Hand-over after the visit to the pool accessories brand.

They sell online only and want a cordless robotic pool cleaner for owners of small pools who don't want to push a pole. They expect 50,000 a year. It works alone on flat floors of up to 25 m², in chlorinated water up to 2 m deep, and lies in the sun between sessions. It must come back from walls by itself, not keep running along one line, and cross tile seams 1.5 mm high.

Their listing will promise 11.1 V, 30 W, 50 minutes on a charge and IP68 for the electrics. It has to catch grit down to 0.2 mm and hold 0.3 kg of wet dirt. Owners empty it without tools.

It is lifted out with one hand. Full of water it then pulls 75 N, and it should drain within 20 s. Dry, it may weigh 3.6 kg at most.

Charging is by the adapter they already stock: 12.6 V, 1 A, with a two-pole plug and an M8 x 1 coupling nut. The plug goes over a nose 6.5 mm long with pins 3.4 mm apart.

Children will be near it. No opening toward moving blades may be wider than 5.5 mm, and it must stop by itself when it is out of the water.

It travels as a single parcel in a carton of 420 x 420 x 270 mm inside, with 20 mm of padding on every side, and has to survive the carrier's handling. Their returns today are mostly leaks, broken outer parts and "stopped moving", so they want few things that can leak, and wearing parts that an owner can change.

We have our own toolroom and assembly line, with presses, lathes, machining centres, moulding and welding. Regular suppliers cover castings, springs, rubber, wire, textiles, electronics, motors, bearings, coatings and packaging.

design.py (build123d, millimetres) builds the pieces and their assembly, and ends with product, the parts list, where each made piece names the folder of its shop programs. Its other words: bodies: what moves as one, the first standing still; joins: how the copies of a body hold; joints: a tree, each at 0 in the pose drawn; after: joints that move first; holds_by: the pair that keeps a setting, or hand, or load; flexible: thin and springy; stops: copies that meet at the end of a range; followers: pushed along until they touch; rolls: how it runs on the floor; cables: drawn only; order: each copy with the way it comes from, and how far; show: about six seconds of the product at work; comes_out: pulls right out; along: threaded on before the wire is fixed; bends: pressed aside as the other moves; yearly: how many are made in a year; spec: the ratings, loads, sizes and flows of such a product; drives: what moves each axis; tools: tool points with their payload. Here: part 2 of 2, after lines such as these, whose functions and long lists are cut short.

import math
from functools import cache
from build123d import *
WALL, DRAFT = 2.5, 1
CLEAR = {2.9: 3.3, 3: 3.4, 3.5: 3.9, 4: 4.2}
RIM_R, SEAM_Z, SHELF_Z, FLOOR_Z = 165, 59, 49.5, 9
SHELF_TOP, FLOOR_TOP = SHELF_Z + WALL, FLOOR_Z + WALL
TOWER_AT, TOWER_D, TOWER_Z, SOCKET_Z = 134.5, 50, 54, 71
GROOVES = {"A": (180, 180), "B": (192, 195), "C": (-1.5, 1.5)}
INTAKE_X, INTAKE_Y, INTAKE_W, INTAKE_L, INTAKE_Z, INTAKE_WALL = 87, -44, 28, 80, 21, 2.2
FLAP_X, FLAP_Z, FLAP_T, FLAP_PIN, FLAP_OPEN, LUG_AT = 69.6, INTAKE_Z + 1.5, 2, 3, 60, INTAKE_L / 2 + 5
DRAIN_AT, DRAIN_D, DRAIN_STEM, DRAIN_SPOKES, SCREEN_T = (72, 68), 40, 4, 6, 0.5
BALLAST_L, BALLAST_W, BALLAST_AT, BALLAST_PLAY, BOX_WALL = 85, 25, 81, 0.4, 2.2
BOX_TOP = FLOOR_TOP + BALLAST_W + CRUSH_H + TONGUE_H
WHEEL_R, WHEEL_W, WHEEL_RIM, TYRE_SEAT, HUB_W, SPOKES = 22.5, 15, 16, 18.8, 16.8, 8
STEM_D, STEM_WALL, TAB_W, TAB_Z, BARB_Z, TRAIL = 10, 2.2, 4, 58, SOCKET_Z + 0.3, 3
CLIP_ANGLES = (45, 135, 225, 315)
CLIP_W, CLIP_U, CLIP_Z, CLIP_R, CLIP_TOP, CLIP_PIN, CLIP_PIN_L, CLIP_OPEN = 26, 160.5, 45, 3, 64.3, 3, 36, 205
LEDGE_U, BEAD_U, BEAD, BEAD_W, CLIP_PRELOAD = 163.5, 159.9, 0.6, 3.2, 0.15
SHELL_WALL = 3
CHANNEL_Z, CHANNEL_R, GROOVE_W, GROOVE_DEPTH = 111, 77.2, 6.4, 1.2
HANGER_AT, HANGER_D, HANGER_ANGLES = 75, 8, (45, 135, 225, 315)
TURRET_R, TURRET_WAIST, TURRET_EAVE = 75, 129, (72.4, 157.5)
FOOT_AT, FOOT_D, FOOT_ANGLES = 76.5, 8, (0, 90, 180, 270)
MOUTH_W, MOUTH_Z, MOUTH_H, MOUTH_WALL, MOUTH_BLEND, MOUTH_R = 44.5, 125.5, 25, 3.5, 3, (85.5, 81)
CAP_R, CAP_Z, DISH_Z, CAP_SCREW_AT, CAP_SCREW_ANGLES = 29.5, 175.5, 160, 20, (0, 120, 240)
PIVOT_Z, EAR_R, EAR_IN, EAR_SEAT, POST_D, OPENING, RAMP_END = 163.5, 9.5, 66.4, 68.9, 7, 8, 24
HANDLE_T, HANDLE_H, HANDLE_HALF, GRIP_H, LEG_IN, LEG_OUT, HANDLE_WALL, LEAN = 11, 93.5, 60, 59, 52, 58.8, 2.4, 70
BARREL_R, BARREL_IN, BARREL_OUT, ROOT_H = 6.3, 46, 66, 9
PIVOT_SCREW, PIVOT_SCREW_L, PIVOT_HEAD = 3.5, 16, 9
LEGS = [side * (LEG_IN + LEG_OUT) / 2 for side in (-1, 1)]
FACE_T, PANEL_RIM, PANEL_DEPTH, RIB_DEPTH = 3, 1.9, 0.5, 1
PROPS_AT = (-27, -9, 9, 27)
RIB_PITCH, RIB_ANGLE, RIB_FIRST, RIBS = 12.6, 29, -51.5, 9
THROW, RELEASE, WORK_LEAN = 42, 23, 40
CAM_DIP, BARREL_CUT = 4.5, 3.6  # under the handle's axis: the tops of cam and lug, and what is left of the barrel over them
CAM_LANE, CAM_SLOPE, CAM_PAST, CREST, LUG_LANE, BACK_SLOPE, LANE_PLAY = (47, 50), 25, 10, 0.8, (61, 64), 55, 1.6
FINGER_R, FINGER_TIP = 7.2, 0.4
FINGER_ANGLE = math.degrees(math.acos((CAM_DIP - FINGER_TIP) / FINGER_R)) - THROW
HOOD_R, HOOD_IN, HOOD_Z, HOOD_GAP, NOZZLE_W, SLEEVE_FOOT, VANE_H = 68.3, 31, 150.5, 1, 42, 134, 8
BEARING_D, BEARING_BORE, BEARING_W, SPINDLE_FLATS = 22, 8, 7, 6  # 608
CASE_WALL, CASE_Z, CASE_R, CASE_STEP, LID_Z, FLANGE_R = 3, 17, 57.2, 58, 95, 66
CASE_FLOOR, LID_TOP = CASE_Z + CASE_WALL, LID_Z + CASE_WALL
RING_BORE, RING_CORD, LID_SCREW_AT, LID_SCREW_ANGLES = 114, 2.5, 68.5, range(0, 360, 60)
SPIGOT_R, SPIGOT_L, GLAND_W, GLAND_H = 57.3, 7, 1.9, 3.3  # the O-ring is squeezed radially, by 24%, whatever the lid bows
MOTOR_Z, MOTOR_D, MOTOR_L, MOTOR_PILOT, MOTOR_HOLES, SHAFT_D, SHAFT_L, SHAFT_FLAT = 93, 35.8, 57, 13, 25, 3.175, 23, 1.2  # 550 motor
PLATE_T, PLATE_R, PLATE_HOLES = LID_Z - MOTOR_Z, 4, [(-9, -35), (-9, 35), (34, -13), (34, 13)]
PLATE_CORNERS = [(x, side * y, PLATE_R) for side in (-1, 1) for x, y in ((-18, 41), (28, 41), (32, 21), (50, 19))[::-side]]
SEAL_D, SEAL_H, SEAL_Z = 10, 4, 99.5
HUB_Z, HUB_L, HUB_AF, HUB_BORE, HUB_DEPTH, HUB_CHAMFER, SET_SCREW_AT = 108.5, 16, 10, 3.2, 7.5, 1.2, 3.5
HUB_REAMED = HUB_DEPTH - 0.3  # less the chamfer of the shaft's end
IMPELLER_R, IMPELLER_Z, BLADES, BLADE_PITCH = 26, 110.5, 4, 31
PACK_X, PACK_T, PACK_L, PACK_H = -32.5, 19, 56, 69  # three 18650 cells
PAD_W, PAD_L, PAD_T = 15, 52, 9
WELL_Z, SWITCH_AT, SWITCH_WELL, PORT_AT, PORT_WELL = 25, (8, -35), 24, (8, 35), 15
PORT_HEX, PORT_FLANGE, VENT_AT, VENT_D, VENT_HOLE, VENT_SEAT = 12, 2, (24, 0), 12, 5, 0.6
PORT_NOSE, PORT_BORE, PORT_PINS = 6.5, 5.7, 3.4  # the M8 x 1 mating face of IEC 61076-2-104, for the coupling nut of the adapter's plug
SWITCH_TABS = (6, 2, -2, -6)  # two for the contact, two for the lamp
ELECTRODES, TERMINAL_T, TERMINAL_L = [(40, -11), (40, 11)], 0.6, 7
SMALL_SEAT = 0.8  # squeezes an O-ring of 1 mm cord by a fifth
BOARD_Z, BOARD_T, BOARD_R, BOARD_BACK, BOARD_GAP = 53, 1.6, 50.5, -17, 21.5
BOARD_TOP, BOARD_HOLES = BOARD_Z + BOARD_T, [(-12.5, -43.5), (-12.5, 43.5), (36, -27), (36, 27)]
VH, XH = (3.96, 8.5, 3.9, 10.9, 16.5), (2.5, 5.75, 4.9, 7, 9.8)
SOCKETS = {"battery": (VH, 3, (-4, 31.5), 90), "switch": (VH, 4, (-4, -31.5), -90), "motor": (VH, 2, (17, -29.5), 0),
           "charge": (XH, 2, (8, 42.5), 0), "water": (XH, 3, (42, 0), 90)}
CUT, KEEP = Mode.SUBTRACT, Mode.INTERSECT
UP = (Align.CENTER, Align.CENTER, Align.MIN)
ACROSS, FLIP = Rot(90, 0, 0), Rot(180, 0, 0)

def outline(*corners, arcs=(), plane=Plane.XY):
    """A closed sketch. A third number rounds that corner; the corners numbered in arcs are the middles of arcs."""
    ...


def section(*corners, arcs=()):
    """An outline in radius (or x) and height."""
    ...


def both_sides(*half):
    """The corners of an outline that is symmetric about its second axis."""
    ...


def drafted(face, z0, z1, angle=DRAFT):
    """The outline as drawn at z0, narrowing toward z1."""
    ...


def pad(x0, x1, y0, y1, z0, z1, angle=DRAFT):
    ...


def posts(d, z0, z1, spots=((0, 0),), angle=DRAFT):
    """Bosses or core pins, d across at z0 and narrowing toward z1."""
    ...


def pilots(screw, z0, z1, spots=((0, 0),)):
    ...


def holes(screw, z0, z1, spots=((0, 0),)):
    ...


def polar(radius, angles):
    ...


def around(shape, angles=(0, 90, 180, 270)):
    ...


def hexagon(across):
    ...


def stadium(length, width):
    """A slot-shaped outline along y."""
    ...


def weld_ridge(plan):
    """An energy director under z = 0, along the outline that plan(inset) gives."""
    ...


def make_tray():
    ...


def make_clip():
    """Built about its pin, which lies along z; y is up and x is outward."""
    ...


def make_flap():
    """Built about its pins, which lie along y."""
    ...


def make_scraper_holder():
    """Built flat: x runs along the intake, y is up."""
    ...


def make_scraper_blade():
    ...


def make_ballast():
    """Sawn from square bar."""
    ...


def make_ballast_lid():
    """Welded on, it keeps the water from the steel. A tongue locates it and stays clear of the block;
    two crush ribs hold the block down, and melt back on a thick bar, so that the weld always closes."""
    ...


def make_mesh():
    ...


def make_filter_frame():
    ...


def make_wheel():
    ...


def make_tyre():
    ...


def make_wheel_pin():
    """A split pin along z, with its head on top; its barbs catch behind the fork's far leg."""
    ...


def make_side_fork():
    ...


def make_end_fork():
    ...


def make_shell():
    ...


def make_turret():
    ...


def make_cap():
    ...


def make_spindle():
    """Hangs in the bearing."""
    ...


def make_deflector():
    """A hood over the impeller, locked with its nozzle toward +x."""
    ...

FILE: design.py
# Handle: a hollow arch that floats. It is built lying flat: x across, y up from its axis, z toward the robot's +x

def arch(inset, foot):
    """The arch's outline from foot upward, less inset all round."""
    out, top, leg, grip = LEG_OUT - inset, HANDLE_H - inset, LEG_IN + inset, GRIP_H + inset
    shoulder, armpit = (HANDLE_HALF + 2.4 - inset * 1.05, top - 16.5 + inset * 0.1, 30 - inset), (leg - 4.5, grip - 8.8, 15 + inset)
    right = [(out, foot), (out - 1, 28, 120 + inset), shoulder]
    inside = [(leg, foot), armpit]
    left = lambda corners: [(-c[0], *c[1:]) for c in corners]
    return outline(*right, (0, top), *left(right)[::-1], *left(inside), (0, grip), *inside[::-1], arcs=(3, 9))


def ribbed_panel(z):
    """What is cut from a face at z: a panel sunk inside a rim, with slanting grooves."""
    with BuildPart() as panel:
        with BuildSketch(Plane.XY.offset(z - RIB_DEPTH)):
            with Locations([(RIB_FIRST + k * RIB_PITCH, GRIP_H) for k in range(RIBS)]):
                Rectangle(1, 76, rotation=RIB_ANGLE)
        extrude(amount=RIB_DEPTH)
        add(pad(-BARREL_OUT, BARREL_OUT, 0, HANDLE_H, z - PANEL_DEPTH, z + 1, 0))
        add(drafted(arch(PANEL_RIM, ROOT_H + 3), z - 2 * RIB_DEPTH, z + 1, 0), mode=KEEP)
    return panel.part


def under_axis(radius, angle, centre=(0, 0)):
    """A point of a barrel's section, at an angle from straight down toward the side that cam and lug come from."""
    return centre[0] + radius * math.sin(math.radians(angle)), centre[1] - radius * math.cos(math.radians(angle))


def barrel():
    """The barrel on +x: a finger for the cam at its inner end, and at its outer end a notch that lets the lug pass near upright."""
    tip, top = under_axis(FINGER_R, -FINGER_ANGLE), (0, BARREL_R)
    front, back = (side * math.degrees(math.acos((r - FINGER_TIP) / FINGER_R)) - FINGER_ANGLE for side, r in ((1, BARREL_CUT), (-1, BARREL_R)))
    edge = math.degrees(math.acos(CAM_DIP / BARREL_R)) + RELEASE
    finger = (*(under_axis(FINGER_TIP, a, tip) for a in (back, 0, front)), under_axis(BARREL_CUT, front), under_axis(BARREL_R, 80), top,
              under_axis(BARREL_R, back))
    notch = (under_axis(BARREL_R, edge), top, under_axis(BARREL_R, -edge), (0, -BARREL_CUT))
    inner, outer = CAM_LANE[1] + LANE_PLAY, LUG_LANE[0] - LANE_PLAY
    with BuildPart() as part:
        for face, start, end in ((outline(*finger, arcs=(1, 5)), BARREL_IN, inner), (Face(Wire.make_circle(BARREL_R)), inner, outer),
                                 (outline(*notch, arcs=(1,)), outer, BARREL_OUT)):
            extrude(Pos(start) * Plane.ZY.location * face, end - start, dir=(1, 0, 0))
        add(Rot(0, 90, 0) * turned((0, BARREL_IN), (EAR_R, BARREL_IN + 0.35), (EAR_R, BARREL_OUT + 1), (0, BARREL_OUT + 1)), mode=KEEP)
    return part.part


def root_pockets(grow):
    """They core out the legs' roots from behind."""
    return [pad(x - 1.4 - grow, x + 1.4 + grow, 3.9 - grow, ROOT_H - 1 + grow, -BARREL_R, HANDLE_T / 2 - WALL + grow) for x in LEGS]


@cache
def make_handle():
    half, back = HANDLE_T / 2, -HANDLE_T / 2 + FACE_T
    along = Rot(0, 90, 0)
    with BuildPart() as front:
        add(drafted(arch(0, 0), 0, half))
        fillet([e for e in front.faces().sort_by(Axis.Z)[-1].edges() if e.center().Y > 1], 1.2)
    with BuildPart() as handle:
        add(front.part)
        add(drafted(arch(0, 0), 0, back))
        add([pad(x - 3.1, x + 3.1, 0.3, ROOT_H, back + 1, -half) for x in LEGS])
        # The air chamber, with ribs that prop the back
        add(drafted(arch(HANDLE_WALL - 0.1, ROOT_H + 2), back - 1, half - FACE_T, 0.6), mode=CUT)
        add([pad(x - 0.7, x + 0.7, GRIP_H + 7, HANDLE_H - 10, half - 2, back) for x in PROPS_AT])
        add(ribbed_panel(half), mode=CUT)
        # Barrels, with the holes for the pivot screws; the legs end level with the axis, clear of cam and lug
        for turn in (Rot(), Rot(0, 180, 0)):
            add(turn * barrel())
            add(turn * along * pilots(PIVOT_SCREW, BARREL_OUT, BARREL_OUT - PIVOT_SCREW_L)[0], mode=CUT)
        add(root_pockets(0), mode=CUT)
    return handle.part


@cache
def make_handle_back():
    """Welded on, it shuts the air in."""
    with BuildPart() as cover:
        add(drafted(arch(0.05, ROOT_H + 0.2), 0, FACE_T))
        fillet([e for e in cover.faces().sort_by(Axis.Z)[-1].edges() if e.center().Y > ROOT_H + 1], 1.2)
        add(ribbed_panel(FACE_T), mode=CUT)
        # A tongue locates it in the arch, and a ridge all round melts into the arch's land
        add(drafted(arch(HANDLE_WALL + 0.05, ROOT_H + 2.2), 0, -1.2))
        extrude(outline((-50, GRIP_H - 4.6), (0, GRIP_H + 4), (50, GRIP_H - 4.6), (50, HANDLE_H - 22), (38, HANDLE_H - 11.5), (0, HANDLE_H - 4),
                        (-38, HANDLE_H - 11.5), (-50, HANDLE_H - 22), arcs=(1, 5)), 2, dir=(0, 0, -1), mode=CUT)
        add(weld_ridge(lambda inset: arch(HANDLE_WALL / 2 + inset, ROOT_H + 1.1 + inset)))
    return cover.part


@cache
def make_pivot_post():
    """The screw clamps it to the barrel, and it turns in the turret's ear."""
    bore, length = PIVOT_SCREW / 2 + 0.05, EAR_SEAT - BARREL_OUT + 0.5
    with BuildPart() as post:
        revolve(section((bore, 0), (POST_D / 2 - 0.3, 0), (POST_D / 2, 0.3), (POST_D / 2, length), (bore, length)))
    return post.part


# Sealed drive unit

@cache
def make_drive_case():
    t, upper, flange, band = CASE_WALL, CASE_R + CASE_WALL, LID_Z - CASE_WALL, LID_Z - GLAND_H - CASE_WALL
    screws, gland = polar(LID_SCREW_AT, LID_SCREW_ANGLES), SPIGOT_R + GLAND_W
    with BuildPart() as case:
        revolve(section((0, CASE_Z), (CASE_R - 0.8, CASE_Z, 4), (CASE_R - 0.1, CASE_STEP), (upper, CASE_STEP), (upper + 0.4, band - 1.5),
                        (gland + t, band), (gland + t + 0.1, flange), (FLANGE_R - 0.1, flange), (FLANGE_R, LID_Z), (0, LID_Z)))
        add(posts(8.4, LID_Z, LID_Z - 14, screws))
        add(around(pad(upper - 1, LID_SCREW_AT - 2, -1, 1, flange + 1, LID_Z - 13), LID_SCREW_ANGLES))
        # The bore pilots the lid's spigot, and ends in the O-ring's gland, with a lead-in
        revolve(section((0, CASE_FLOOR), (CASE_R - 0.8 - t, CASE_FLOOR, 1.5), (CASE_R - t, CASE_STEP + t), (CASE_R, CASE_STEP + t),
                        (SPIGOT_R + 0.2, LID_Z - GLAND_H), (gland - 0.02, LID_Z - GLAND_H), (gland + 0.02, LID_Z - 0.6), (gland + 0.35, LID_Z),
                        (0, LID_Z)), mode=CUT)
        add(pilots(3.5, LID_Z, LID_Z - 12, screws), mode=CUT)
        # Wells keep the switch's boot and the port's plug off the pool's floor
        for spot, well, floor, hole in ((SWITCH_AT, SWITCH_WELL, WELL_Z, 12.2), (PORT_AT, PORT_WELL + 0.15, WELL_Z - PORT_FLANGE, 8.2)):
            add(posts(well + 2 * t, CASE_FLOOR - 1, WELL_Z + t, [spot]))
            add(posts(well, CASE_Z, floor, [spot]) + posts(hole, floor - 1, WELL_Z + t + 1, [spot], 0), mode=CUT)
        # A hexagon holds the port while its nut is tightened
        add(Pos(*PORT_AT) * drafted(hexagon(PORT_HEX + 0.25), WELL_Z - PORT_FLANGE - 0.5, WELL_Z), mode=CUT)
        # The vent's seat
        add(posts(VENT_D + 1, CASE_Z, CASE_Z + VENT_SEAT, [VENT_AT]) + posts(VENT_HOLE, CASE_Z, CASE_FLOOR + 1, [VENT_AT], 0), mode=CUT)
        # Towers for the board, cored out from below
        add(posts(10.4, CASE_FLOOR - 1, BOARD_Z, BOARD_HOLES, 3))
        add(posts(6, CASE_Z, BOARD_Z - 12, BOARD_HOLES, 3) + pilots(2.9, BOARD_Z, BOARD_Z - 9.5, BOARD_HOLES), mode=CUT)
        # Seats for the O-rings of the port and the electrodes
        add(posts(10.7, WELL_Z, WELL_Z + SMALL_SEAT, [PORT_AT], 0), mode=CUT)
        add(posts(10, CASE_FLOOR - 1, CASE_FLOOR + 1, ELECTRODES))
        add(holes(4, CASE_Z - 1, CASE_FLOOR + 2, ELECTRODES) + posts(6.7, CASE_Z, CASE_Z + SMALL_SEAT, ELECTRODES, 0), mode=CUT)
        add(battery_cradle(CASE_FLOOR, CASE_FLOOR + 18))
    return case.part


def battery_cradle(z0, z1):
    with BuildPart() as cradle:
        add(drafted(stadium(PACK_L + 5, PACK_T + 5), z0, z1, 0.6))
        add(drafted(stadium(PACK_L + 1, PACK_T + 1), z1, z0, 0.6), mode=CUT)
    return Pos(PACK_X) * cradle.part


@cache
def make_drive_lid():
    screws, hangers, heads = polar(LID_SCREW_AT, LID_SCREW_ANGLES), polar(HANGER_AT, HANGER_ANGLES), polar(MOTOR_HOLES / 2, (0, 180))
    ear = outline((FLANGE_R - 6, -9), (HANGER_AT, -5.5), (HANGER_AT + 5.5, 0), (HANGER_AT, 5.5), (FLANGE_R - 6, 9), arcs=(2,))
    seal_top = SEAL_Z + 2 * SEAL_H
    with BuildPart() as lid:
        with BuildSketch(Plane.XY.offset(LID_Z)):
            Circle(FLANGE_R)
            with Locations(screws):
                Circle(4.2)
            add(around(ear, HANGER_ANGLES))
        extrude(amount=CASE_WALL)
        # The spigot that the O-ring seals on, and on the ears the cups that centre the unit on the shell's bosses
        revolve(section((SPIGOT_R - 2.5, LID_Z), (SPIGOT_R - 2.3, LID_Z - SPIGOT_L), (SPIGOT_R - 0.9, LID_Z - SPIGOT_L),
                        (SPIGOT_R - 0.04, LID_Z - SPIGOT_L + 2.5), (SPIGOT_R + 0.02, LID_Z)))
        cup = HANGER_D / 2 - 0.1
        add([Pos(x, y, LID_TOP) * turned((cup, 0), (cup + 1.5, 0), (cup + 1.45, 2), (cup + 0.5, 2), (cup + 0.03, 1.3)) for x, y in hangers])
        # Ribs against the water's pressure, which also lead the flow to the impeller
        with BuildPart(mode=Mode.PRIVATE) as rib:
            add(pad(6, FLANGE_R - 3, -1.1, 1.1, LID_TOP - 1, seal_top))
            extrude(section((0, LID_Z), (FLANGE_R - 4, LID_Z), (FLANGE_R - 4, LID_TOP + 1.5), (14, seal_top - 1), (0, seal_top - 1)),
                    2, both=True, mode=KEEP)
        add(around(rib.part, range(0, 360, 45)))
        # The seals' seat above, which the water presses them into; below, blind pockets for the motor's pilot and its screws' heads
        add(posts(SEAL_D + 5.4, LID_TOP - 1, seal_top) + posts(MOTOR_PILOT + 5, LID_TOP - 1, LID_TOP + 2.5) + posts(11,
                LID_TOP - 1, LID_TOP + 2, heads))
        revolve(section((0, LID_Z), (MOTOR_PILOT / 2 + 0.6, LID_Z), (MOTOR_PILOT / 2 + 0.05, LID_Z + 0.5), (MOTOR_PILOT / 2 + 0.03, LID_TOP),
                        (2.5, LID_TOP), (2.5, SEAL_Z), (SEAL_D / 2 - 0.16, SEAL_Z), (SEAL_D / 2 - 0.09, seal_top - 0.5), (SEAL_D / 2 + 0.4, seal_top),
                        (0, seal_top)), mode=CUT)
        add(posts(6.4, LID_Z, LID_TOP - 0.2, heads), mode=CUT)
        # Blind bosses for the motor plate, and the battery's upper guide
        add(posts(7.2, LID_TOP - 1, LID_Z + 10.5, PLATE_HOLES))
        add(pilots(2.9, LID_Z, LID_Z + 8.3, PLATE_HOLES), mode=CUT)
        add(battery_cradle(LID_Z, LID_Z - 11))
        add(holes(3.5, LID_Z - 1, LID_TOP + 1, screws + hangers), mode=CUT)
    return lid.part


@cache
def make_motor_plate():
    """It carries the motor and spreads its heat over the lid, which the pumped water cools."""
    with BuildPart() as plate:
        with BuildSketch():
            add(outline(*PLATE_CORNERS))
            Circle(MOTOR_PILOT / 2 + 0.1, mode=CUT)
            with Locations([*PLATE_HOLES, *polar(MOTOR_HOLES / 2, (0, 180))]):
                Circle(CLEAR[3] / 2, mode=CUT)
        extrude(amount=PLATE_T)
    return plate.part


@cache
def make_impeller_hub():
    """Hexagon bar, tapped for the impeller's screw and a set screw. The shaft's end stops on the step where the reamed bore ends."""
    corner = HUB_AF / math.sqrt(3)
    with BuildPart() as hub:
        with BuildSketch():
            RegularPolygon(corner, 6)
        extrude(amount=HUB_L)
        revolve(section((0, 0), (HUB_AF / 2 - 0.2, 0), (corner + 0.2, HUB_CHAMFER), (corner + 0.2, HUB_L - HUB_CHAMFER),
                        (HUB_AF / 2 - 0.2, HUB_L), (0, HUB_L)), mode=KEEP)
        revolve(section((0, 0), (HUB_BORE / 2 + 0.3, 0), (HUB_BORE / 2, 0.3), (HUB_BORE / 2, HUB_REAMED), (1.5, HUB_REAMED + 0.1),
                        (1.5, HUB_L), (0, HUB_L)), mode=CUT)
        add(Pos(0, 0, SET_SCREW_AT) * Rot(-90, 0, 0) * posts(3, -0.5, HUB_AF, angle=0)[0], mode=CUT)
    return hub.part


def blade(below=0):
    """One blade along x, steep at the root and flat at the tip; with below, the room under its mid-surface down to that depth."""
    middle, edge, thick, sections = IMPELLER_Z + 7, 0.4, 1.2, []
    for r, chord in ((6, 4.6), (15, 8.6), (IMPELLER_R + 1, 14)):  # half the chord at that radius
        rise = chord * BLADE_PITCH / (2 * math.pi * r)
        lens = ((chord, -rise - edge), (chord, edge - rise), (0, thick), (-chord, rise + edge), (-chord, rise - edge), (0, -thick))
        under = ((chord - 0.03, -below), (chord - 0.03, -rise), (0.03 - chord, rise), (0.03 - chord, -below))
        plane = Plane((r, 0, middle), x_dir=(0, 1, 0), z_dir=(1, 0, 0))
        sections.append(outline(*under, plane=plane) if below else outline(*lens, arcs=(2, 5), plane=plane))
    with BuildPart() as vane:
        loft(sections)
    return vane.part


@cache
def make_impeller():
    seat = HUB_Z + HUB_L
    with BuildPart() as impeller:
        add(around(blade(), range(0, 360, 360 // BLADES)))
        add(posts(2 * IMPELLER_R, IMPELLER_Z - 1, seat + 2, angle=0), mode=KEEP)
        revolve(section((0, IMPELLER_Z - 1), (7.9, IMPELLER_Z - 1), (7.75, seat + WALL, 3), (0, seat + WALL)))
        with BuildSketch(mode=Mode.PRIVATE) as socket:
            RegularPolygon(HUB_AF / 2 + 0.2, 6, major_radius=False, rotation=30)
        add(drafted(socket.face(), IMPELLER_Z - 1, seat, 0.5), mode=CUT)
        add(holes(3, seat - 1, seat + WALL + 1), mode=CUT)
    return impeller.part


@cache
def make_battery_pad():
    with BuildPart() as foam:
        extrude(stadium(PAD_L, PAD_W), PAD_T)
    return foam.part


@cache
def make_port_plug():
    """Its hollow goes over the port's nose."""
    r, floor = PORT_WELL / 2, WELL_Z - PORT_FLANGE - PORT_NOSE - CASE_Z - 0.5
    under = floor - 2
    with BuildPart() as plug:
        revolve(section((0, under), (r + 2.5, under, 0.8), (r + 2.5, 0), (r - 0.3, 0), (r - 0.3, 1.5), (r + 0.45, 2.3), (r + 0.45, 3.7), (r - 0.8, 5.5),
                        (r - 2.6, 5.5), (r - 2.8, floor), (0, floor)))
        extrude(Pos(0, r + 2, under) * stadium(16, 8), 1.5)
    return plug.part


def poles(name):
    """Where the pins of a socket stand, from the first on."""
    (pitch, *_), count, (x, y), turn = SOCKETS[name]
    return [(x + u, y + v) for k in range(count) for u, v in polar((k - (count - 1) / 2) * pitch, [turn])]


@cache
def make_control_board():
    """It lies in the case with its sockets up."""
    with BuildPart() as board:
        with BuildSketch():
            Circle(BOARD_R)
            add(outline((BOARD_BACK, -60), (BOARD_BACK, -BOARD_GAP), (0, -BOARD_GAP), (BOARD_GAP, 0), (0, BOARD_GAP), (BOARD_BACK, BOARD_GAP),
                        (BOARD_BACK, 60), (-60, 60), (-60, -60), arcs=(3,)), mode=CUT)
            with Locations(BOARD_HOLES):
                Circle(1.6, mode=CUT)
            with Locations([pole for name, socket in SOCKETS.items() if socket[0] == VH for pole in poles(name)]):
                Circle(0.85, mode=CUT)
        extrude(amount=BOARD_T)
    return board.part


# Bought parts

def turned(*corners):
    with BuildPart() as part:
        revolve(section(*corners))
    return part.part


def ring(bore, outside, z0, z1):
    return turned((bore / 2, z0), (outside / 2, z0), (outside / 2, z1), (bore / 2, z1))


def pan_screw(d, length, head, height, point):
    """A cross-recessed pan head screw."""
    with BuildPart() as screw:
        revolve(section((0, -length), (d / 2 - point * 0.5, -length), (d / 2, point - length), (d / 2, 0), (head / 2, 0), (head / 2, height * 0.55),
                        (head / 3, height), (0, height)))
        recess = section(*both_sides((d / 8, height * 0.3), (head * 0.28, height + 0.01)))
        for arm in around(recess, (0, 90)):
            extrude(arm, d / 9, both=True, mode=CUT)
    return screw.part


def tapping_screw(d, length):
    return pan_screw(d, length, round(1.9 * d, 1), round(0.83 * d, 1), 0.8 * d)


def machine_screw(d, length):
    return pan_screw(d, length, *{3: (5.6, 2.4), 4: (8, 3.1)}[d], 0.4)


def nut(d, across, height):
    with BuildPart() as part:
        with BuildSketch():
            RegularPolygon(across / 2, 6, major_radius=False)
            Circle(d / 2, mode=CUT)
        extrude(amount=height)
    return part.part


def lock_nut(d, across, flats, height):
    with BuildPart() as part:
        add([nut(d, across, flats), ring(d, across - 0.2, flats, height)])
    return part.part


def o_ring(bore, cord):
    with BuildPart() as part:
        Torus((bore + cord) / 2, cord / 2)
    return part.part


def make_motor():
    r, pilot = MOTOR_D / 2, MOTOR_PILOT / 2 - 0.02
    with BuildPart() as motor:
        revolve(section((0, 4.5), (pilot, 4.5, 0.5), (pilot, 0), (r, 0, 1), (r, -12), (r + 1, -12), (r + 1, -42), (r, -42), (r, -MOTOR_L),
                        (pilot, -MOTOR_L), (pilot, -MOTOR_L - 4), (0, -MOTOR_L - 4)))
        add(posts(25, -MOTOR_L + 4, -7, angle=0) + posts(SHAFT_D + 0.05, -MOTOR_L - 5, 5, angle=0) + posts(3, -6, 0,
                polar(MOTOR_HOLES / 2, (0, 180)), 0), mode=CUT)
        add(around(pad(-2, 2, 13, 13.6, -MOTOR_L, -MOTOR_L - 5, 0), (0, 180)))
    return motor.part


def make_motor_rotor():
    r = SHAFT_D / 2
    with BuildPart() as rotor:
        revolve(section((0, -MOTOR_L - 4), (r, -MOTOR_L - 4), (r, -MOTOR_L + 4.2), (5, -MOTOR_L + 4.2), (5, -42), (12, -42), (12, -12), (4, -12),
                        (4, -7.2), (r, -7.2), (r, SHAFT_L - 0.3), (r - 0.3, SHAFT_L), (0, SHAFT_L)))
        add(pad(SHAFT_FLAT, 3, -2, 2, SHAFT_L - 7, SHAFT_L + 1, 0), mode=CUT)
    return rotor.part


def make_shaft_seal():
    r, lip = SEAL_D / 2, SHAFT_D / 2
    return turned((lip + 0.6, 0), (r, 0), (r, SEAL_H), (r - 1, SEAL_H), (r - 1, 1.2), (lip + 1.2, 1.2), (lip + 1, 3.4), (lip, 3.4), (lip, 2.4))


def make_battery():
    with BuildPart() as pack:
        extrude(stadium(PACK_L, PACK_T), PACK_H)
        chamfer(pack.edges().filter_by(Plane.XY), 0.8)
    return pack.part


def make_switch():
    """Its shoulder lies on z = 0, its M12 x 0.75 bush points down."""
    with BuildPart() as switch:
        revolve(section((3.05, -9), (6, -9), (6, 0), (8, 0), (8, 16), (0, 16), (0, 4), (5, 4), (5, 0), (3.05, 0)))
        add([pad(-1.5, 1.5, y - 0.3, y + 0.3, 16, 21, 0) for y in SWITCH_TABS])
    return switch.part


def make_switch_button():
    return turned((0, -12), (3, -12, 1), (3, 0), (4.9, 0), (4.9, 2), (0, 2))


def make_switch_boot():
    with BuildPart() as boot:
        add(Pos(0, 0, -4) * nut(12, 15, 4))
        revolve(section((6, -4), (7.3, -4), (7.3, -7.5, 1), (4.6, -8), (4.4, -10.2, 1.5), (0, -10.2), (0, -9), (3.3, -9), (3.5, -6.6), (6, -6.3)))
    return boot.part


def make_port():
    """An M8 panel connector: its hexagon lies on z = 0 and squeezes an O-ring, and its M8 x 1 bush points down.
    The plug screws onto the nose above the hexagon, in which a key stands beside the two pins."""
    mouth = PORT_FLANGE + PORT_NOSE
    with BuildPart() as jack:
        revolve(section((0, -13), (3.25, -13), (3.25, -8), (4, -8), (4, mouth - 0.5), (3.5, mouth), (0, mouth)))
        extrude(hexagon(PORT_HEX), PORT_FLANGE)
        add(posts(PORT_BORE, PORT_FLANGE, mouth, angle=0), mode=CUT)
        add(posts(1, PORT_FLANGE, mouth - 1.5, polar(PORT_PINS / 2, (90, 270)), 0) + [pad(2, 3, -0.5, 0.5, PORT_FLANGE, mouth - 1, 0)])
    return jack.part


def make_drain_valve():
    """An umbrella that lies under z = 0; the bulb of its stem holds it and the screen to the tray's floor."""
    r, stem, grip = DRAIN_D / 2, DRAIN_STEM / 2, WALL + SCREEN_T
    return turned((0, -1.8), (stem + 2, -1.8), (r, -0.5), (r, 0), (stem, 0), (stem, grip), (stem + 0.8, grip), (stem + 0.8, grip + 0.8),
                  (stem - 0.8, grip + 3), (0, grip + 3))


def make_terminal():
    with BuildPart() as lug:
        add(ring(4.3, 8, 0, TERMINAL_T))
        add(pad(3, TERMINAL_L, -1.2, 1.2, 0, TERMINAL_T, 0))
        add(posts(2.6, 0, 6, [(TERMINAL_L, 0)], 0))
    return lug.part


def socket_size(name):
    (pitch, width, ends, height, plugged), count, *_ = SOCKETS[name]
    return (count - 1) * pitch + ends, width, height, plugged


def make_socket(name):
    """A header with its poles along x; its cut corner keys the plug."""
    l, w, h, _ = socket_size(name)
    with BuildPart() as socket:
        Box(l, w, h, align=UP)
        extrude(Pos(0, 0, 2) * plug_plan(l, w), h, mode=CUT)
    return socket.part


def plug_plan(l, w):
    x, y = l / 2 - 0.7, w / 2 - 0.7
    return outline((-x, -y), (x, -y), (x, y - 1), (x - 1, y), (-x, y))


def make_plug(name):
    l, w, _, h = socket_size(name)
    with BuildPart() as plug:
        extrude(Pos(0, 0, 2) * plug_plan(l + 0.04, w + 0.04), h - 2)
    return plug.part


# Where things stand

WHEELS = {"front": (TOWER_AT - TRAIL, 0, 0), "rear": (TRAIL - TOWER_AT, 0, 180), "right": (0, -TOWER_AT, 0), "left": (0, TOWER_AT, 180)}
AXLES = [Pos(x, y, WHEEL_R) * Rot(0, 0, a) * ACROSS for x, y, a in WHEELS.values()]
CLIPS = [Rot(0, 0, a) * Pos(CLIP_U, 0, CLIP_Z) * ACROSS for a in CLIP_ANGLES]
HALF_TURNS = (Rot(), Rot(0, 0, 180))
UPRIGHT = Plane.YZ.location  # stands a piece that is built flat across the robot
HANDLE = Pos(0, 0, PIVOT_Z) * UPRIGHT
PIVOTS = [Pos(0, 0, PIVOT_Z) * Rot(a, 0, 0) for a in (90, -90)]
ON_BOARD = {name: Pos(*spot, BOARD_TOP) * Rot(0, 0, turn) for name, (_, _, spot, turn) in SOCKETS.items()}
# With the pump off and the handle upright, the deflector stands short of the mouth, with its cam at the handle's finger
FINGER_X, FINGER_Z = under_axis(FINGER_R, -FINGER_ANGLE)
CAM_RUN = FINGER_X + (FINGER_TIP / math.cos(math.radians(CAM_SLOPE)) - FINGER_Z - CAM_DIP) / math.tan(math.radians(CAM_SLOPE))
WAITING = Rot(0, 0, -CAM_PAST - math.degrees(math.asin(CAM_RUN / (CAM_LANE[0] - 0.2))))


def at(spots, z, turn=Rot()):
    return [Pos(x, y, z) * turn for x, y in spots]


if __name__ == "__main__":
    screw_29x9, screw_29x13 = tapping_screw(2.9, 9.5), tapping_screw(2.9, 13)
    screw_35x13, pivot_screw = tapping_screw(3.5, 13), pan_screw(PIVOT_SCREW, PIVOT_SCREW_L, PIVOT_HEAD, 3.3, 2.8)
    clip_pin = turned((0, 0), (1.2, 0), (1.5, 0.3), (1.5, CLIP_PIN_L - 0.3), (1.2, CLIP_PIN_L), (0, CLIP_PIN_L))
    motor_screw, electrode, electrode_nut = machine_screw(3, 6), machine_screw(4, 12), lock_nut(4, 7, 3.2, 5)
    set_screw = turned((0, -3), (1.15, -3), (1.5, -2.65), (1.5, 0), (0.8, 0), (0.8, -1.2), (0, -1.2))
    electrode_ring, terminal, shaft_seal = o_ring(4, 1), make_terminal(), make_shaft_seal()
    drain_screen, drain_valve = ring(DRAIN_STEM, DRAIN_D, 0, SCREEN_T), make_drain_valve()
    scrapers = [turn * Pos(INTAKE_X, INTAKE_Y) * UPRIGHT for turn in HALF_TURNS]
    assembly = Compound(children=[
        Location() * make_tray(),  # Tray-1
        *[place * make_clip() for place in CLIPS],  # Clip
        *[place * Pos(0, 0, -CLIP_PIN_L / 2) * clip_pin for place in CLIPS],  # Clip pin
        *[turn * Pos(FLAP_X, INTAKE_Y, FLAP_Z) * make_flap() for turn in HALF_TURNS],  # Intake flap
        *[place * make_scraper_holder() for place in scrapers],  # Scraper holder
        *[place * make_scraper_blade() for place in scrapers],  # Scraper blade
        *[turn * Pos(*DRAIN_AT, FLOOR_TOP) * drain_screen for turn in HALF_TURNS],  # Drain screen
        *[turn * Pos(*DRAIN_AT, FLOOR_Z) * drain_valve for turn in HALF_TURNS],  # Drain valve
        *[turn * Pos(0, BALLAST_AT, FLOOR_TOP) * make_ballast() for turn in HALF_TURNS],  # Ballast
        *[turn * Pos(0, BALLAST_AT, BOX_TOP) * make_ballast_lid() for turn in HALF_TURNS],  # Ballast lid
        *[turn * Pos(TOWER_AT) * make_end_fork() for turn in HALF_TURNS],  # End fork
        *[turn * Pos(0, -TOWER_AT) * make_side_fork() for turn in HALF_TURNS],  # Side fork
        *[place * make_wheel() for place in AXLES],  # Wheel
        *[place * make_tyre() for place in AXLES],  # Tyre
        *[place * make_wheel_pin() for place in AXLES],  # Wheel pin
        Pos(0, 0, SHELF_TOP) * make_filter_frame(),  # Filter frame-1
        Pos(0, 0, SHELF_TOP) * make_mesh(),  # Filter mesh-1
        Location() * make_shell(),  # Shell-1
        Location() * make_turret(),  # Turret-1
        *[place * screw_29x13 for place in at(polar(FOOT_AT, FOOT_ANGLES), CHANNEL_Z - SHELL_WALL, FLIP)],  # Turret screw
        Location() * make_cap(),  # Cap-1
        *[place * screw_29x9 for place in at(polar(CAP_SCREW_AT, CAP_SCREW_ANGLES), DISH_Z - WALL, FLIP)],  # Cap screw
        Pos(0, 0, DISH_Z) * ring(12.6, BEARING_D, 0, BEARING_W),  # Bearing outer ring-1
        Pos(0, 0, DISH_Z) * ring(BEARING_BORE, 12.5, 0, BEARING_W),  # Bearing inner ring-1
        WAITING * Pos(0, 0, DISH_Z) * make_spindle(),  # Spindle-1
        WAITING * make_deflector(),  # Deflector-1
        Pos(0, 0, HOOD_Z) * FLIP * screw_29x13,  # Deflector screw-1
        HANDLE * make_handle(),  # Handle-1
        HANDLE * Rot(0, 180, 0) * Pos(0, 0, HANDLE_T / 2 - FACE_T) * make_handle_back(),  # Handle back-1
        *[place * Pos(0, 0, BARREL_OUT) * make_pivot_post() for place in PIVOTS],  # Pivot post
        *[place * Pos(0, 0, EAR_SEAT + 0.5) * pivot_screw for place in PIVOTS],  # Pivot screw
        Location() * make_drive_case(),  # Drive case-1
        Location() * make_drive_lid(),  # Drive lid-1
        Pos(0, 0, LID_Z - GLAND_H / 2) * o_ring(RING_BORE, RING_CORD),  # Case seal-1
        *[place * screw_35x13 for place in at(polar(LID_SCREW_AT, LID_SCREW_ANGLES), LID_TOP)],  # Lid screw
        *[place * screw_35x13 for place in at(polar(HANGER_AT, HANGER_ANGLES), LID_Z, FLIP)],  # Hanger screw
        Pos(0, 0, MOTOR_Z) * make_motor(),  # Pump motor-1
        Pos(0, 0, MOTOR_Z) * make_motor_rotor(),  # Pump motor rotor-1
        Pos(0, 0, MOTOR_Z) * make_motor_plate(),  # Motor plate-1
        *[place * motor_screw for place in at(polar(MOTOR_HOLES / 2, (0, 180)), MOTOR_Z + PLATE_T)],  # Motor screw
        *[place * screw_29x9 for place in at(PLATE_HOLES, MOTOR_Z, FLIP)],  # Plate screw
        *[Pos(0, 0, SEAL_Z + k * SEAL_H) * shaft_seal for k in (0, 1)],  # Shaft seal
        Pos(0, 0, HUB_Z) * Rot(0, 0, -90) * make_impeller_hub(),  # Impeller hub-1
        Pos(SHAFT_FLAT + 3, 0, HUB_Z + SET_SCREW_AT) * Rot(0, 90, 0) * set_screw,  # Set screw-1
        Location() * make_impeller(),  # Impeller-1
        Pos(0, 0, HUB_Z + HUB_L + WALL) * machine_screw(3, 8),  # Impeller screw-1
        Pos(PACK_X, 0, CASE_FLOOR) * make_battery(),  # Battery pack-1
        Pos(PACK_X, 0, CASE_FLOOR + PACK_H) * make_battery_pad(),  # Battery pad-1
        Pos(0, 0, BOARD_Z) * make_control_board(),  # Control board-1
        *[place * screw_29x9 for place in at(BOARD_HOLES, BOARD_TOP)],  # Board screw
        ON_BOARD["battery"] * make_socket("battery"),  # Battery socket-1
        ON_BOARD["battery"] * make_plug("battery"),  # Battery plug-1

        ON_BOARD["switch"] * make_socket("switch"),  # Switch socket-1
        ON_BOARD["switch"] * make_plug("switch"),  # Switch plug-1
        ON_BOARD["motor"] * make_socket("motor"),  # Motor socket-1
        ON_BOARD["motor"] * make_plug("motor"),  # Motor plug-1
        ON_BOARD["charge"] * make_socket("charge"),  # Charge socket-1
        ON_BOARD["charge"] * make_plug("charge"),  # Charge plug-1
        ON_BOARD["water"] * make_socket("water"),  # Water socket-1
        ON_BOARD["water"] * make_plug("water"),  # Water plug-1
        Pos(*SWITCH_AT, WELL_Z + CASE_WALL) * make_switch(),  # Switch-1
        Pos(*SWITCH_AT, WELL_Z + CASE_WALL) * make_switch_button(),  # Switch button-1
        Pos(*SWITCH_AT, WELL_Z) * make_switch_boot(),  # Switch boot-1
        Pos(*PORT_AT, WELL_Z) * FLIP * make_port(),  # Charging port-1
        Pos(*PORT_AT, WELL_Z + SMALL_SEAT / 2) * o_ring(8, 1),  # Port seal-1
        Pos(*PORT_AT, WELL_Z + CASE_WALL) * nut(8, 13, 4),  # Port nut-1
        Pos(*PORT_AT, CASE_Z) * Rot(0, 0, 90) * make_port_plug(),  # Port plug-1
        Pos(*VENT_AT, CASE_Z + VENT_SEAT) * turned((0, -0.3), (VENT_D / 2, -0.3), (VENT_D / 2, 0), (0, 0)),  # Vent membrane-1
        *[place * electrode for place in at(ELECTRODES, CASE_Z, FLIP)],  # Electrode
        *[place * electrode_ring for place in at(ELECTRODES, CASE_Z + SMALL_SEAT / 2)],  # Electrode seal
        *[place * terminal for place in at(ELECTRODES, CASE_FLOOR + 1)],  # Ring terminal
        *[place * electrode_nut for place in at(ELECTRODES, CASE_FLOOR + 1 + TERMINAL_T)],  # Electrode nut
    ])


# The product


def moulded(folder, material, finish="black plastic"):
    return {"folder": folder, "material": material, "finish": finish}


def copies(name, count):
    return [f"{name}-{k + 1}" for k in range(count)]


def hinge(name, on, moves, at, axis, **more):
    return {"name": name, "type": "hinge", "on": on, "moves": moves, "at": list(at), "axis": list(axis), **more}


def stainless(name):
    return {"bought": name, "material": "stainless steel 316", "finish": "stainless steel"}


def tapped(d, pitch, start, end, male=False):
    return {"male": male, "d": d, "pitch": pitch, "from": list(start), "to": list(end)}


def upward(*names, travel=40):
    return {"put": list(names), "from": [0, 0, 1], "travel": travel}


def downward(*names, travel=40):
    return {"put": list(names), "from": [0, 0, -1], "travel": travel}


def sideways(name, way, travel):
    return {"put": [name], "from": list(way), "travel": travel}


def lead(d, colour, *way):
    return {"d": d, "finish": f"{colour} plastic", "through": [["top", list(point), list(direction)] for point, direction in way]}


def over_edge(pole, plugged, way, reach):
    """The end of a lead that comes up beside the board, reach from its pole along way, and arches down into its plug."""
    (x, y), (u, v), z = pole, way, BOARD_TOP + plugged
    return (((x + u * reach, y + v * reach, BOARD_TOP + 1), RISING), ((x + u * reach, y + v * reach, z + 1), RISING),
            ((x + u * reach / 2, y + v * reach / 2, z + 1 + reach / 2), (-u, -v, 0)), ((x, y, z), FALLING))


def motor_lead(colour, side, pole):
    """190 long: up the motor's side and half round it, so that it is plugged in from above with the lid lying beside the case."""
    tab, r, z = MOTOR_Z - MOTOR_L - 3.5, 26 - side, LID_Z - 9
    start = [((-2, 13.3, tab), (-1, 0, 0))] if side > 0 else [((-2, -13.3, tab), (-1, 0.3, 0)), ((-15, -2, tab), (-0.2, 1, 0))]
    rise = (-12.5, 17.5) if side > 0 else (-17, 14)
    arc = [((*polar(r, [a])[0], z), (*polar(1, [a - 90])[0], 0)) for a in (100, 55, 10, -35)]
    return lead(1.8, colour, *start, ((*rise, tab + 13), RISING), ((*rise, z - 13), RISING), *arc, ((*pole, BOARD_TOP + VH[-1]), FALLING))


RISING, FALLING = (0, 0, 1), (0, 0, -1)
CLIP_AXES = polar(1, [a + 90 for a in CLIP_ANGLES])
HEADERS, PLUGS = ([f"{name.title()} {part}-1" for name in SOCKETS] for part in ("socket", "plug"))
MOTOR_NAME = "brushed DC motor 550, 12 V 30 W 3500 rpm, long stainless shaft with a flat"
BEARING_NAME = "plastic ball bearing 608, acetal rings and glass balls"
SWITCH_NAME = "latching push switch M12, 24 V 10 A, with a lit button"
CLIP_NAMES = [f"clip {k + 1}" for k in range(4)]

product = {
    "name": "Cordless robotic pool cleaner",
    "yearly": 50000,
    "pieces": {
        "Tray": moulded("tray", "ASA", "#2b2b2c plastic"),
        "Clip": {**moulded("clip", "acetal (POM)", "#32363a plastic"), "flexible": True},
        "Intake flap": moulded("intake_flap", "acetal (POM)"),
        "Scraper holder": moulded("scraper_holder", "PP"),
        "Scraper blade": moulded("scraper_blade", "TPE", "black rubber"),
        "Ballast": {"folder": "ballast", "material": "mild steel S235", "finish": "zinc steel"},
        "Ballast lid": moulded("ballast_lid", "ASA", "#2b2b2c plastic"),
        "End fork": moulded("end_fork", "acetal (POM)", "#2b2b2c plastic"),
        "Side fork": moulded("side_fork", "acetal (POM)", "#2b2b2c plastic"),
        "Wheel": moulded("wheel", "PP", "#2b2b2c plastic"),
        "Tyre": moulded("tyre", "TPE", "#2b2b2c plastic"),
        "Wheel pin": moulded("wheel_pin", "acetal (POM)", "#32363a plastic"),
        "Filter frame": moulded("filter_frame", "PP", "white plastic"),
        # Woven nylon with 180 micron openings, drawn as a plain sheet
        "Filter mesh": {"folder": "filter_mesh", "material": "fabric", "finish": "white plastic"},
        "Shell": moulded("shell", "ASA", "white plastic"),
        "Turret": moulded("turret", "ASA", "#333334 plastic"),
        "Cap": moulded("cap", "ASA", "#333334 plastic"),
        "Spindle": moulded("spindle", "acetal (POM)"),
        "Deflector": moulded("deflector", "acetal (POM)", "#333334 plastic"),
        "Handle": moulded("handle", "ASA", "#333334 plastic"),
        "Handle back": moulded("handle_back", "ASA", "#333334 plastic"),
        "Pivot post": moulded("pivot_post", "acetal (POM)"),
        "Drive case": moulded("drive_case", "PC-ABS V0", "dark grey plastic"),
        "Drive lid": moulded("drive_lid", "PC-ABS V0", "dark grey plastic"),
        "Motor plate": {"folder": "motor_plate", "material": "aluminium 5052-H32", "finish": "aluminium"},
        "Impeller hub": {"folder": "impeller_hub", "material": "stainless steel 316", "finish": "stainless steel",
                         "threads": [tapped(3, 0.5, (0, 0, HUB_L), (0, 0, HUB_DEPTH + 1)),
                                     tapped(3, 0.5, (0, HUB_AF / 2, SET_SCREW_AT), (0, HUB_BORE / 2, SET_SCREW_AT))]},
        "Impeller": moulded("impeller", "PP-GF30", "blue plastic"),
        "Battery pad": {"folder": "battery_pad", "material": "foam", "finish": "black rubber"},
        "Port plug": moulded("port_plug", "silicone", "black rubber"),
        "Control board": {"folder": "control_board", "material": "FR4", "finish": "green plastic"},
        # Knurled to 3.2 over the 4 mm that go in last, and drawn plain
        "Clip pin": {**stainless(f"knurled hinge pin {CLIP_PIN} x {CLIP_PIN_L}"), "grams": 2},
        # Woven wire in a bound rim, drawn as a plain disc
        "Drain screen": {**stainless(f"strainer disc {DRAIN_D} x {DRAIN_STEM}, 180 micron"), "grams": 1.5},
        "Drain valve": {"bought": f"umbrella check valve {DRAIN_D}", "material": "silicone", "finish": "black rubber", "grams": 1.6},
        **{name: stainless("TAPPING 3.5x13") for name in ("Lid screw", "Hanger screw")},
        **{name: stainless("TAPPING 2.9x13") for name in ("Turret screw", "Deflector screw")},
        **{name: stainless("TAPPING 2.9x9.5") for name in ("Cap screw", "Plate screw", "Board screw")},
        "Pivot screw": {**stainless(f"wide-head thread-forming screw {PIVOT_SCREW} x {PIVOT_SCREW_L}, cross recess, head {PIVOT_HEAD}"), "grams": 1.9,
                        "threads": [tapped(PIVOT_SCREW, -1.3, (0, 0, 0), (0, 0, -PIVOT_SCREW_L), True)]},
        # The next three screws and the port's thread have a nylon locking patch, which their names leave out
        "Motor screw": {"bought": "ISO7045 M3x6"},
        "Set screw": stainless("ISO4026 M3x3"),
        "Impeller screw": stainless("ISO7045 M3x8"),
        "Electrode": stainless("ISO7045 M4x12"),
        "Electrode nut": stainless("ISO10511 M4"),
        "Electrode seal": {"bought": "ORING 4x1", "material": "rubber EPDM"},
        "Port seal": {"bought": "ORING 8x1", "material": "rubber EPDM"},
        "Case seal": {"bought": f"ORING {RING_BORE}x{RING_CORD}", "material": "silicone"},
        "Shaft seal": {"bought": "greased lip seal 3.175 x 10 x 4", "material": "rubber NBR", "finish": "black rubber", "grams": 0.5},
        "Bearing outer ring": {"bought": BEARING_NAME, "material": "acetal (POM)", "finish": "white plastic", "grams": 2.5},
        "Bearing inner ring": {"bought": BEARING_NAME, "material": "acetal (POM)", "finish": "white plastic", "grams": 1},
        "Pump motor": {"bought": MOTOR_NAME, "material": "steel", "finish": "zinc steel", "grams": 160,
                       "threads": [tapped(3, 0.5, (x, y, 0), (x, y, -6)) for x, y in polar(MOTOR_HOLES / 2, (0, 180))]},
        "Pump motor rotor": {"bought": MOTOR_NAME, "material": "stainless steel 316", "finish": "stainless steel", "grams": 75},
        "Battery pack": {"bought": "lithium-ion battery pack 3S 18650, 11.1 V 2500 mAh, with protection board and thermistor", "material": "PVC",
                         "finish": "blue plastic", "grams": 155},
        **{f"{name.title()} {part}": {"bought": f"{kind} JST {'VH' if series == VH else 'XH'} {count}-pole, {10 if series == VH else 3} A",
                                      "material": "PA6", "finish": "white plastic", "grams": round(count * series[0] / 13, 1)}
           for name, (series, count, *_) in SOCKETS.items() for part, kind in (("socket", "header"), ("plug", "keyed plug"))},
        "Switch": {"bought": SWITCH_NAME, "material": "PA6", "finish": "black plastic", "grams": 8,
                   "threads": [tapped(12, 0.75, (0, 0, 0), (0, 0, -9), True)]},
        "Switch button": {"bought": SWITCH_NAME, "material": "PA6", "finish": "red plastic", "grams": 1},
        "Switch boot": {"bought": "clear sealing boot on a nut M12 x 0.75", "material": "silicone", "finish": "clear", "grams": 3,
                        "threads": [tapped(12, 0.75, (0, 0, 0), (0, 0, -4))]},
        "Charging port": {"bought": "potted panel connector M8 x 1, keyed, 2-pole, IP68", "material": "stainless steel 316",
                          "finish": "stainless steel", "grams": 4, "threads": [tapped(8, 1, (0, 0, 0), (0, 0, -8), True)]},
        # It evens out the pressure of the warm case; stuck on from outside, it is pressed shut by the pool and blown off by a venting cell
        "Vent membrane": {"bought": f"self-adhesive vent {VENT_D}, ePTFE on a polyester backing, IP68", "material": "PET",
                          "finish": "white plastic", "grams": 0.1},
        "Port nut": stainless("ISO4035 M8x1"),
        "Ring terminal": {"bought": "ring terminal M4", "material": "brass", "finish": "tin", "grams": 0.4},
    },
    "bodies": {
        "tray": [],
        "top": ["Shell-1", "Turret-1", *copies("Turret screw", 4), "Cap-1", *copies("Cap screw", 3), "Bearing outer ring-1", "Drive case-1",
                "Drive lid-1", "Case seal-1", *copies("Lid screw", 6),
                *copies("Hanger screw", 4), "Pump motor-1", "Motor plate-1", *copies("Motor screw", 2), *copies("Plate screw", 4),
                *copies("Shaft seal", 2), "Battery pack-1", "Battery pad-1",
                "Control board-1", *copies("Board screw", 4), *HEADERS, *PLUGS, "Switch-1", "Switch boot-1", "Vent membrane-1",
                "Charging port-1", "Port seal-1", "Port nut-1", "Port plug-1",
                *[c for name in ("Electrode", "Electrode seal", "Ring terminal", "Electrode nut") for c in copies(name, 2)]],
        "impeller": ["Pump motor rotor-1", "Impeller hub-1", "Set screw-1", "Impeller-1", "Impeller screw-1"],
        "deflector": ["Deflector-1", "Spindle-1", "Bearing inner ring-1", "Deflector screw-1"],
        "handle": ["Handle-1", "Handle back-1", *copies("Pivot post", 2), *copies("Pivot screw", 2)],
        "button": ["Switch button-1"],
        "front fork": ["End fork-1", "Wheel pin-1"],
        "rear fork": ["End fork-2", "Wheel pin-2"],
        **{f"{name} wheel": [f"Wheel-{k + 1}", f"Tyre-{k + 1}"] for k, name in enumerate(WHEELS)},
        **{name: [f"Clip-{k + 1}"] for k, name in enumerate(CLIP_NAMES)},
        "front flap": ["Intake flap-1"],
        "rear flap": ["Intake flap-2"],
    },
    "joins": [
        *[[pin, "Tray-1", "press"] for pin in copies("Clip pin", 4)],
        *[[piece, "Tray-1", "snap"] for piece in copies("Scraper holder", 2) + copies("Side fork", 2)],
        *[[f"Scraper blade-{k}", f"Scraper holder-{k}", "overmould"] for k in (1, 2)],
        *[[tyre, wheel, "overmould"] for tyre, wheel in zip(copies("Tyre", 4), copies("Wheel", 4))],
        *[[pin, fork_, "snap"] for pin, fork_ in zip(copies("Wheel pin", 4), copies("End fork", 2) + copies("Side fork", 2))],
        *[[piece, "Tray-1", "snap"] for piece in copies("End fork", 2) + copies("Intake flap", 2)],
        ["Filter frame-1", "Filter mesh-1", "overmould"],
        ["Filter frame-1", "Tray-1", "rests"],
        # Ultrasonic welds, leak-tested; each ridge is drawn as it is moulded, where it melts into the land
        ["Handle back-1", "Handle-1", "weld"],
        *[[lid, "Tray-1", "weld"] for lid in copies("Ballast lid", 2)],
        *[[valve, "Tray-1", "snap"] for valve in copies("Drain valve", 2)],
        ["Vent membrane-1", "Drive case-1", "glue"],
        *[[seal, "Drive lid-1", "press"] for seal in copies("Shaft seal", 2)],
        ["Port plug-1", "Drive case-1", "press"],
        ["Battery pad-1", "Battery pack-1", "glue"],
        *[[socket, "Control board-1", "solder"] for socket in HEADERS],
        *[[plug, socket, "press"] for plug, socket in zip(PLUGS, HEADERS)],
    ],
    "joints": [
        *[hinge(name, "tray", name, (*spot, CLIP_Z), (*axis, 0), range=[0, CLIP_OPEN], holds_by=[f"Clip-{k + 1}", "Shell-1"])
          for k, (name, spot, axis) in enumerate(zip(CLIP_NAMES, polar(CLIP_U, CLIP_ANGLES), CLIP_AXES))],
        {"name": "open", "type": "slide", "on": "tray", "moves": "top", "at": [0, 0, SEAM_Z], "axis": [0, 0, 1], "range": [0, 60], "comes_out": True,
         "holds_by": "hand", "after": {name: 90 for name in CLIP_NAMES}},
        hinge("impeller", "top", "impeller", (0, 0, IMPELLER_Z), (0, 0, 1)),
        hinge("handle", "top", "handle", (0, 0, PIVOT_Z), (0, 1, 0), range=[-LEAN, LEAN], holds_by="load"),
        hinge("deflector", "top", "deflector", (0, 0, DISH_Z), (0, 0, 1)),
        {"name": "switch", "type": "slide", "on": "top", "moves": "button", "at": [*SWITCH_AT, WELL_Z], "axis": [0, 0, 1], "range": [0, 2],
         "holds_by": ["Switch button-1", "Switch-1"]},
        # Both pegs stand in groove C; A and B are reached by pulling the fork out and setting it in turned, which is no joint here
        *[hinge(f"{name} swivel", "tray", f"{name} fork", (x, 0, TOWER_Z), (0, 0, 1), range=list(GROOVES["C"]), holds_by="load")
          for name, x in (("front", TOWER_AT), ("rear", -TOWER_AT))],
        *[hinge(f"{name} wheel", f"{name} fork" if x else "tray", f"{name} wheel", (x, y, WHEEL_R), (0, 1, 0)) for name, (x, y, _) in WHEELS.items()],
        hinge("front flap", "tray", "front flap", (FLAP_X, INTAKE_Y, FLAP_Z), (0, -1, 0), range=[0, FLAP_OPEN], holds_by="load"),
        hinge("rear flap", "tray", "rear flap", (-FLAP_X, -INTAKE_Y, FLAP_Z), (0, 1, 0), range=[0, FLAP_OPEN], holds_by="load"),
    ],
    "stops": [
        *[{"joint": "handle", "at": a, "between": ["Handle-1", "Turret-1"]} for a in (-LEAN, LEAN)],
        *[{"joint": f"{name} flap", "at": a, "between": [f"Intake flap-{k}", "Tray-1"]} for k, name in ((1, "front"), (2, "rear"))
          for a in (0, FLAP_OPEN)],
        *[{"joint": f"{name} swivel", "at": a, "between": [f"End fork-{k}", "Tray-1"]}
          for k, name in ((1, "front"), (2, "rear")) for a in GROOVES["C"]],
        *[{"joint": "switch", "at": a, "between": ["Switch button-1", "Switch-1"]} for a in (0, 2)],
        {"joint": "open", "at": 0, "between": ["Shell-1", "Tray-1"]},
    ],
    # Each clip is drawn at its free shape, a little into the shell's ledge; fitted, it is sprung that far
    "bends": [[clip, "Shell-1"] for clip in copies("Clip", 4)],
    # It is the swirl of the water, not a spring or a weight, that pushes the deflector on
    "followers": [{"joint": "deflector", "between": ["Deflector-1", "Handle-1"], "toward": 1, "runs_on": 180}],
    "rolls": {"along": [1, 0, 0], "wheels": [[f"{name} wheel", f"Tyre-{k + 1}"] for k, name in enumerate(WHEELS)]},
    "drives": [{"joint": "impeller", "by": ["Pump motor-1", "Pump motor rotor-1"], "rated": 0.06, "peak": 0.1, "speed": 21000}],
    "tools": [{"on": "Tray-1", "at": [INTAKE_X, INTAKE_Y, FLOOR_Z], "payload_kg": 0.3}],  # the dirt in the tray, an estimate
    # Supply rails: the pack gives 11.1 V (12.3 V full) and 2.7 A through a 5 A fuse and the push switch; a regulator on the board
    # makes 5 V at 30 mA from the pack or the adapter. The adapter charges at 12.6 V and 1 A, by the two charge leads, through a 1.5 A fuse,
    # transistor Q2 and a diode that keeps the port dead. Q2 conducts only while the adapter stays under 12.9 V and the pack's thermistor,
    # on the white battery lead, reads 0 to 45 C; the pack's own protection is the second stage.
    # The motor hangs on transistor Q1 with a shunt, by the two motor leads; it is cut at 4.5 A, at low voltage and in air.
    # After 40 s without a reversal, which shows in the current, it pauses for 2 s: the robot stops, the unloaded handle rises, and the jet turns.
    # The electrodes are pulsed through a capacitor, so they carry no direct current; they reach an analogue input by the two water leads.
    # The push switch is the stop: it opens the pack's plus, by the two red switch leads. Its lamp, on the two thin ones, shows
    # on, flat, charging and full through the clear boot. There is no brake, encoder or fan.
    "cables": [
        *[lead(d, colour, ((PACK_X + 6.5, PACK_L / 2 - 3, 75.5 + 2.2 * k), (1, 0.5 + 0.4 * k, 0)), ((x - 8, y, BOARD_TOP + VH[-1] + 8), (1, 0, 0)),
               ((x, y, BOARD_TOP + VH[-1]), FALLING))
          for k, ((x, y), d, colour) in enumerate(zip(poles("battery"), (1.8, 1.3, 1.8), ("red", "white", "black")))],
        *[lead(d, colour, ((SWITCH_AT[0] - 1.5, SWITCH_AT[1] + tab, WELL_Z + CASE_WALL + 18.5), (-1, 0.4, 0)),
               ((x - 8, y, WELL_Z + CASE_WALL + 18.5), (-1, 0, 0)), *over_edge((x, y), VH[-1], (-1, 0), 16))
          for (x, y), tab, d, colour in zip(poles("switch"), SWITCH_TABS, (1.8, 1.8, 1.3, 1.3), ("red", "red", "green", "black"))],
        *[motor_lead(colour, side, pole) for colour, side, pole in zip(("red", "black"), (1, -1), poles("motor"))],
        *[lead(1.3, colour, ((x, PORT_AT[1], WELL_Z + 13), RISING), ((x, PORT_AT[1] + 8, WELL_Z + 21), (0, 1, 0)),
               *over_edge((x, y), XH[-1], (0, 1), 9.4)) for (x, y), colour in zip(poles("charge"), ("red", "black"))],
        *[lead(1.3, "yellow", ((x + TERMINAL_L, y, CASE_FLOOR + 7), RISING), *over_edge(pole, XH[-1], (1, 0), 10))
          for (x, y), pole in zip(ELECTRODES, poles("water")[::2])],
    ],
    "order": [
        {"group": "lid", "steps": [
            {"put": ["Drive lid-1"]}, upward("Shaft seal-1", travel=15), upward("Shaft seal-2", travel=15),
            {"group": "motor", "steps": [{"put": ["Pump motor-1", "Pump motor rotor-1"]}, upward("Motor plate-1"),
                                         upward(*copies("Motor screw", 2))]},
            downward("@motor"), downward(*copies("Plate screw", 4), travel=75)]},
        {"group": "board", "steps": [{"put": ["Control board-1"]}, upward(*HEADERS)]},
        {"group": "drive", "steps": [
            {"put": ["Drive case-1"]}, upward("Switch-1", "Switch button-1", travel=90), downward("Switch boot-1"),
            downward("Port seal-1"), downward("Charging port-1"),
            upward("Port nut-1", travel=80), downward("Port plug-1"), downward("Vent membrane-1"),
            downward(*copies("Electrode seal", 2)), downward(*copies("Electrode", 2)), upward(*copies("Ring terminal", 2), travel=80),
            upward(*copies("Electrode nut", 2), travel=80),
            upward("@board", travel=50), upward(*copies("Board screw", 4), travel=55), upward("Battery pack-1", travel=80), upward("Battery pad-1"),
            upward(*PLUGS), upward("Case seal-1"), upward("@lid", travel=80), upward(*copies("Lid screw", 6)),
            upward("Impeller hub-1"), sideways("Set screw-1", (1, 0, 0), 10), upward("Impeller-1"), upward("Impeller screw-1")]},
        {"group": "turret", "steps": [
            {"put": ["Turret-1"]}, upward("Bearing outer ring-1", "Bearing inner ring-1"), upward("Spindle-1"), upward("Cap-1"),
            downward(*copies("Cap screw", 3), travel=60),
            downward("Deflector-1", travel=60), downward("Deflector screw-1", travel=60),
            {"group": "handle", "steps": [{"put": ["Handle-1"]}, sideways("Handle back-1", (-1, 0, 0), 10)]}, upward("@handle"),
            sideways("Pivot post-1", (0, -1, 0), 15), sideways("Pivot screw-1", (0, -1, 0), 25), sideways("Pivot post-2", (0, 1, 0), 15),
            sideways("Pivot screw-2", (0, 1, 0), 25)]},
        {"group": "top", "steps": [{"put": ["Shell-1"]}, upward("@turret"), downward(*copies("Turret screw", 4), travel=70),
                                   downward("@drive", travel=80), downward(*copies("Hanger screw", 4), travel=100)]},
        {"put": ["Tray-1"]}, upward(*copies("Ballast", 2), travel=60), upward(*copies("Ballast lid", 2)),
        upward(*copies("Drain screen", 2), travel=60), downward(*copies("Drain valve", 2), travel=15),
        upward(*copies("Intake flap", 2), travel=50),
        *[step for k in (1, 2) for step in (
            {"group": f"scraper {k}", "steps": [{"put": [f"Scraper holder-{k}"]}, downward(f"Scraper blade-{k}", travel=10)]},
            downward(f"@scraper {k}"))],
        *[step for k, (fork_, way) in enumerate(zip(copies("End fork", 2) + copies("Side fork", 2), (-1, 1, -1, 1)), 1) for step in (
            {"group": f"wheel {k}", "steps": [{"put": [f"Wheel-{k}"]}, sideways(f"Tyre-{k}", (0, 1, 0), 20)]},
            {"group": f"castor {k}", "steps": [{"put": [fork_]}, downward(f"@wheel {k}"), sideways(f"Wheel pin-{k}", (0, way, 0), 35)]},
            downward(f"@castor {k}"))],
        {"group": "filter", "steps": [{"put": ["Filter mesh-1"]}, upward("Filter frame-1", travel=10)]}, upward("@filter"), upward("@top", travel=70),
        *[step for k, (way, axis) in enumerate(zip(polar(1, CLIP_ANGLES), CLIP_AXES), 1)
          for step in ({"put": [f"Clip-{k}"], "path": [[0, 0, 2 * BEAD], [15 * way[0], 15 * way[1], 0]]}, sideways(f"Clip pin-{k}", (*axis, 0), 45))],
    ],
    "show": [
        {"move": {"impeller": 720, "front flap": FLAP_OPEN, "rear flap": FLAP_OPEN}, "seconds": 0.8},
        {"move": {"impeller": 1440, "handle": WORK_LEAN, "roll": -60, "front swivel": GROOVES["C"][1]}, "seconds": 0.8},
        {"move": {"impeller": 2880, "roll": -260}, "seconds": 1.4, "steady": True},
        {"move": {"impeller": 3600, "handle": 0}, "seconds": 1},
        {"move": {"impeller": 4320, "handle": -WORK_LEAN, "roll": -200, "front swivel": 0, "rear swivel": GROOVES["C"][1]}, "seconds": 0.8},
        {"move": {"impeller": 5760, "roll": 0}, "seconds": 1.4, "steady": True},
    ],
    "spec": {"size": [330, 330, None], "grams": 3200, "volts": 11.1, "watts": 30, "ip": 68, "run_hours": 0.83,
             "mates": [["Charging port-1", "M8x1"]],  # its nose takes the adapter's plug
             "loads": [{"on": "Handle-1", "newtons": 75, "way": [0, 0, 1], "at": [0, 0, PIVOT_Z + GRIP_H]}],  # lifted out full of water
             "flows": [{"of": "water", "bar": 0.021, "in": [INTAKE_X + 8, INTAKE_Y, FLOOR_TOP], "out": [TURRET_R, 0, MOUTH_Z + MOUTH_H / 2],
                        "open": {"front flap": FLAP_OPEN, "rear flap": FLAP_OPEN}}]},
}
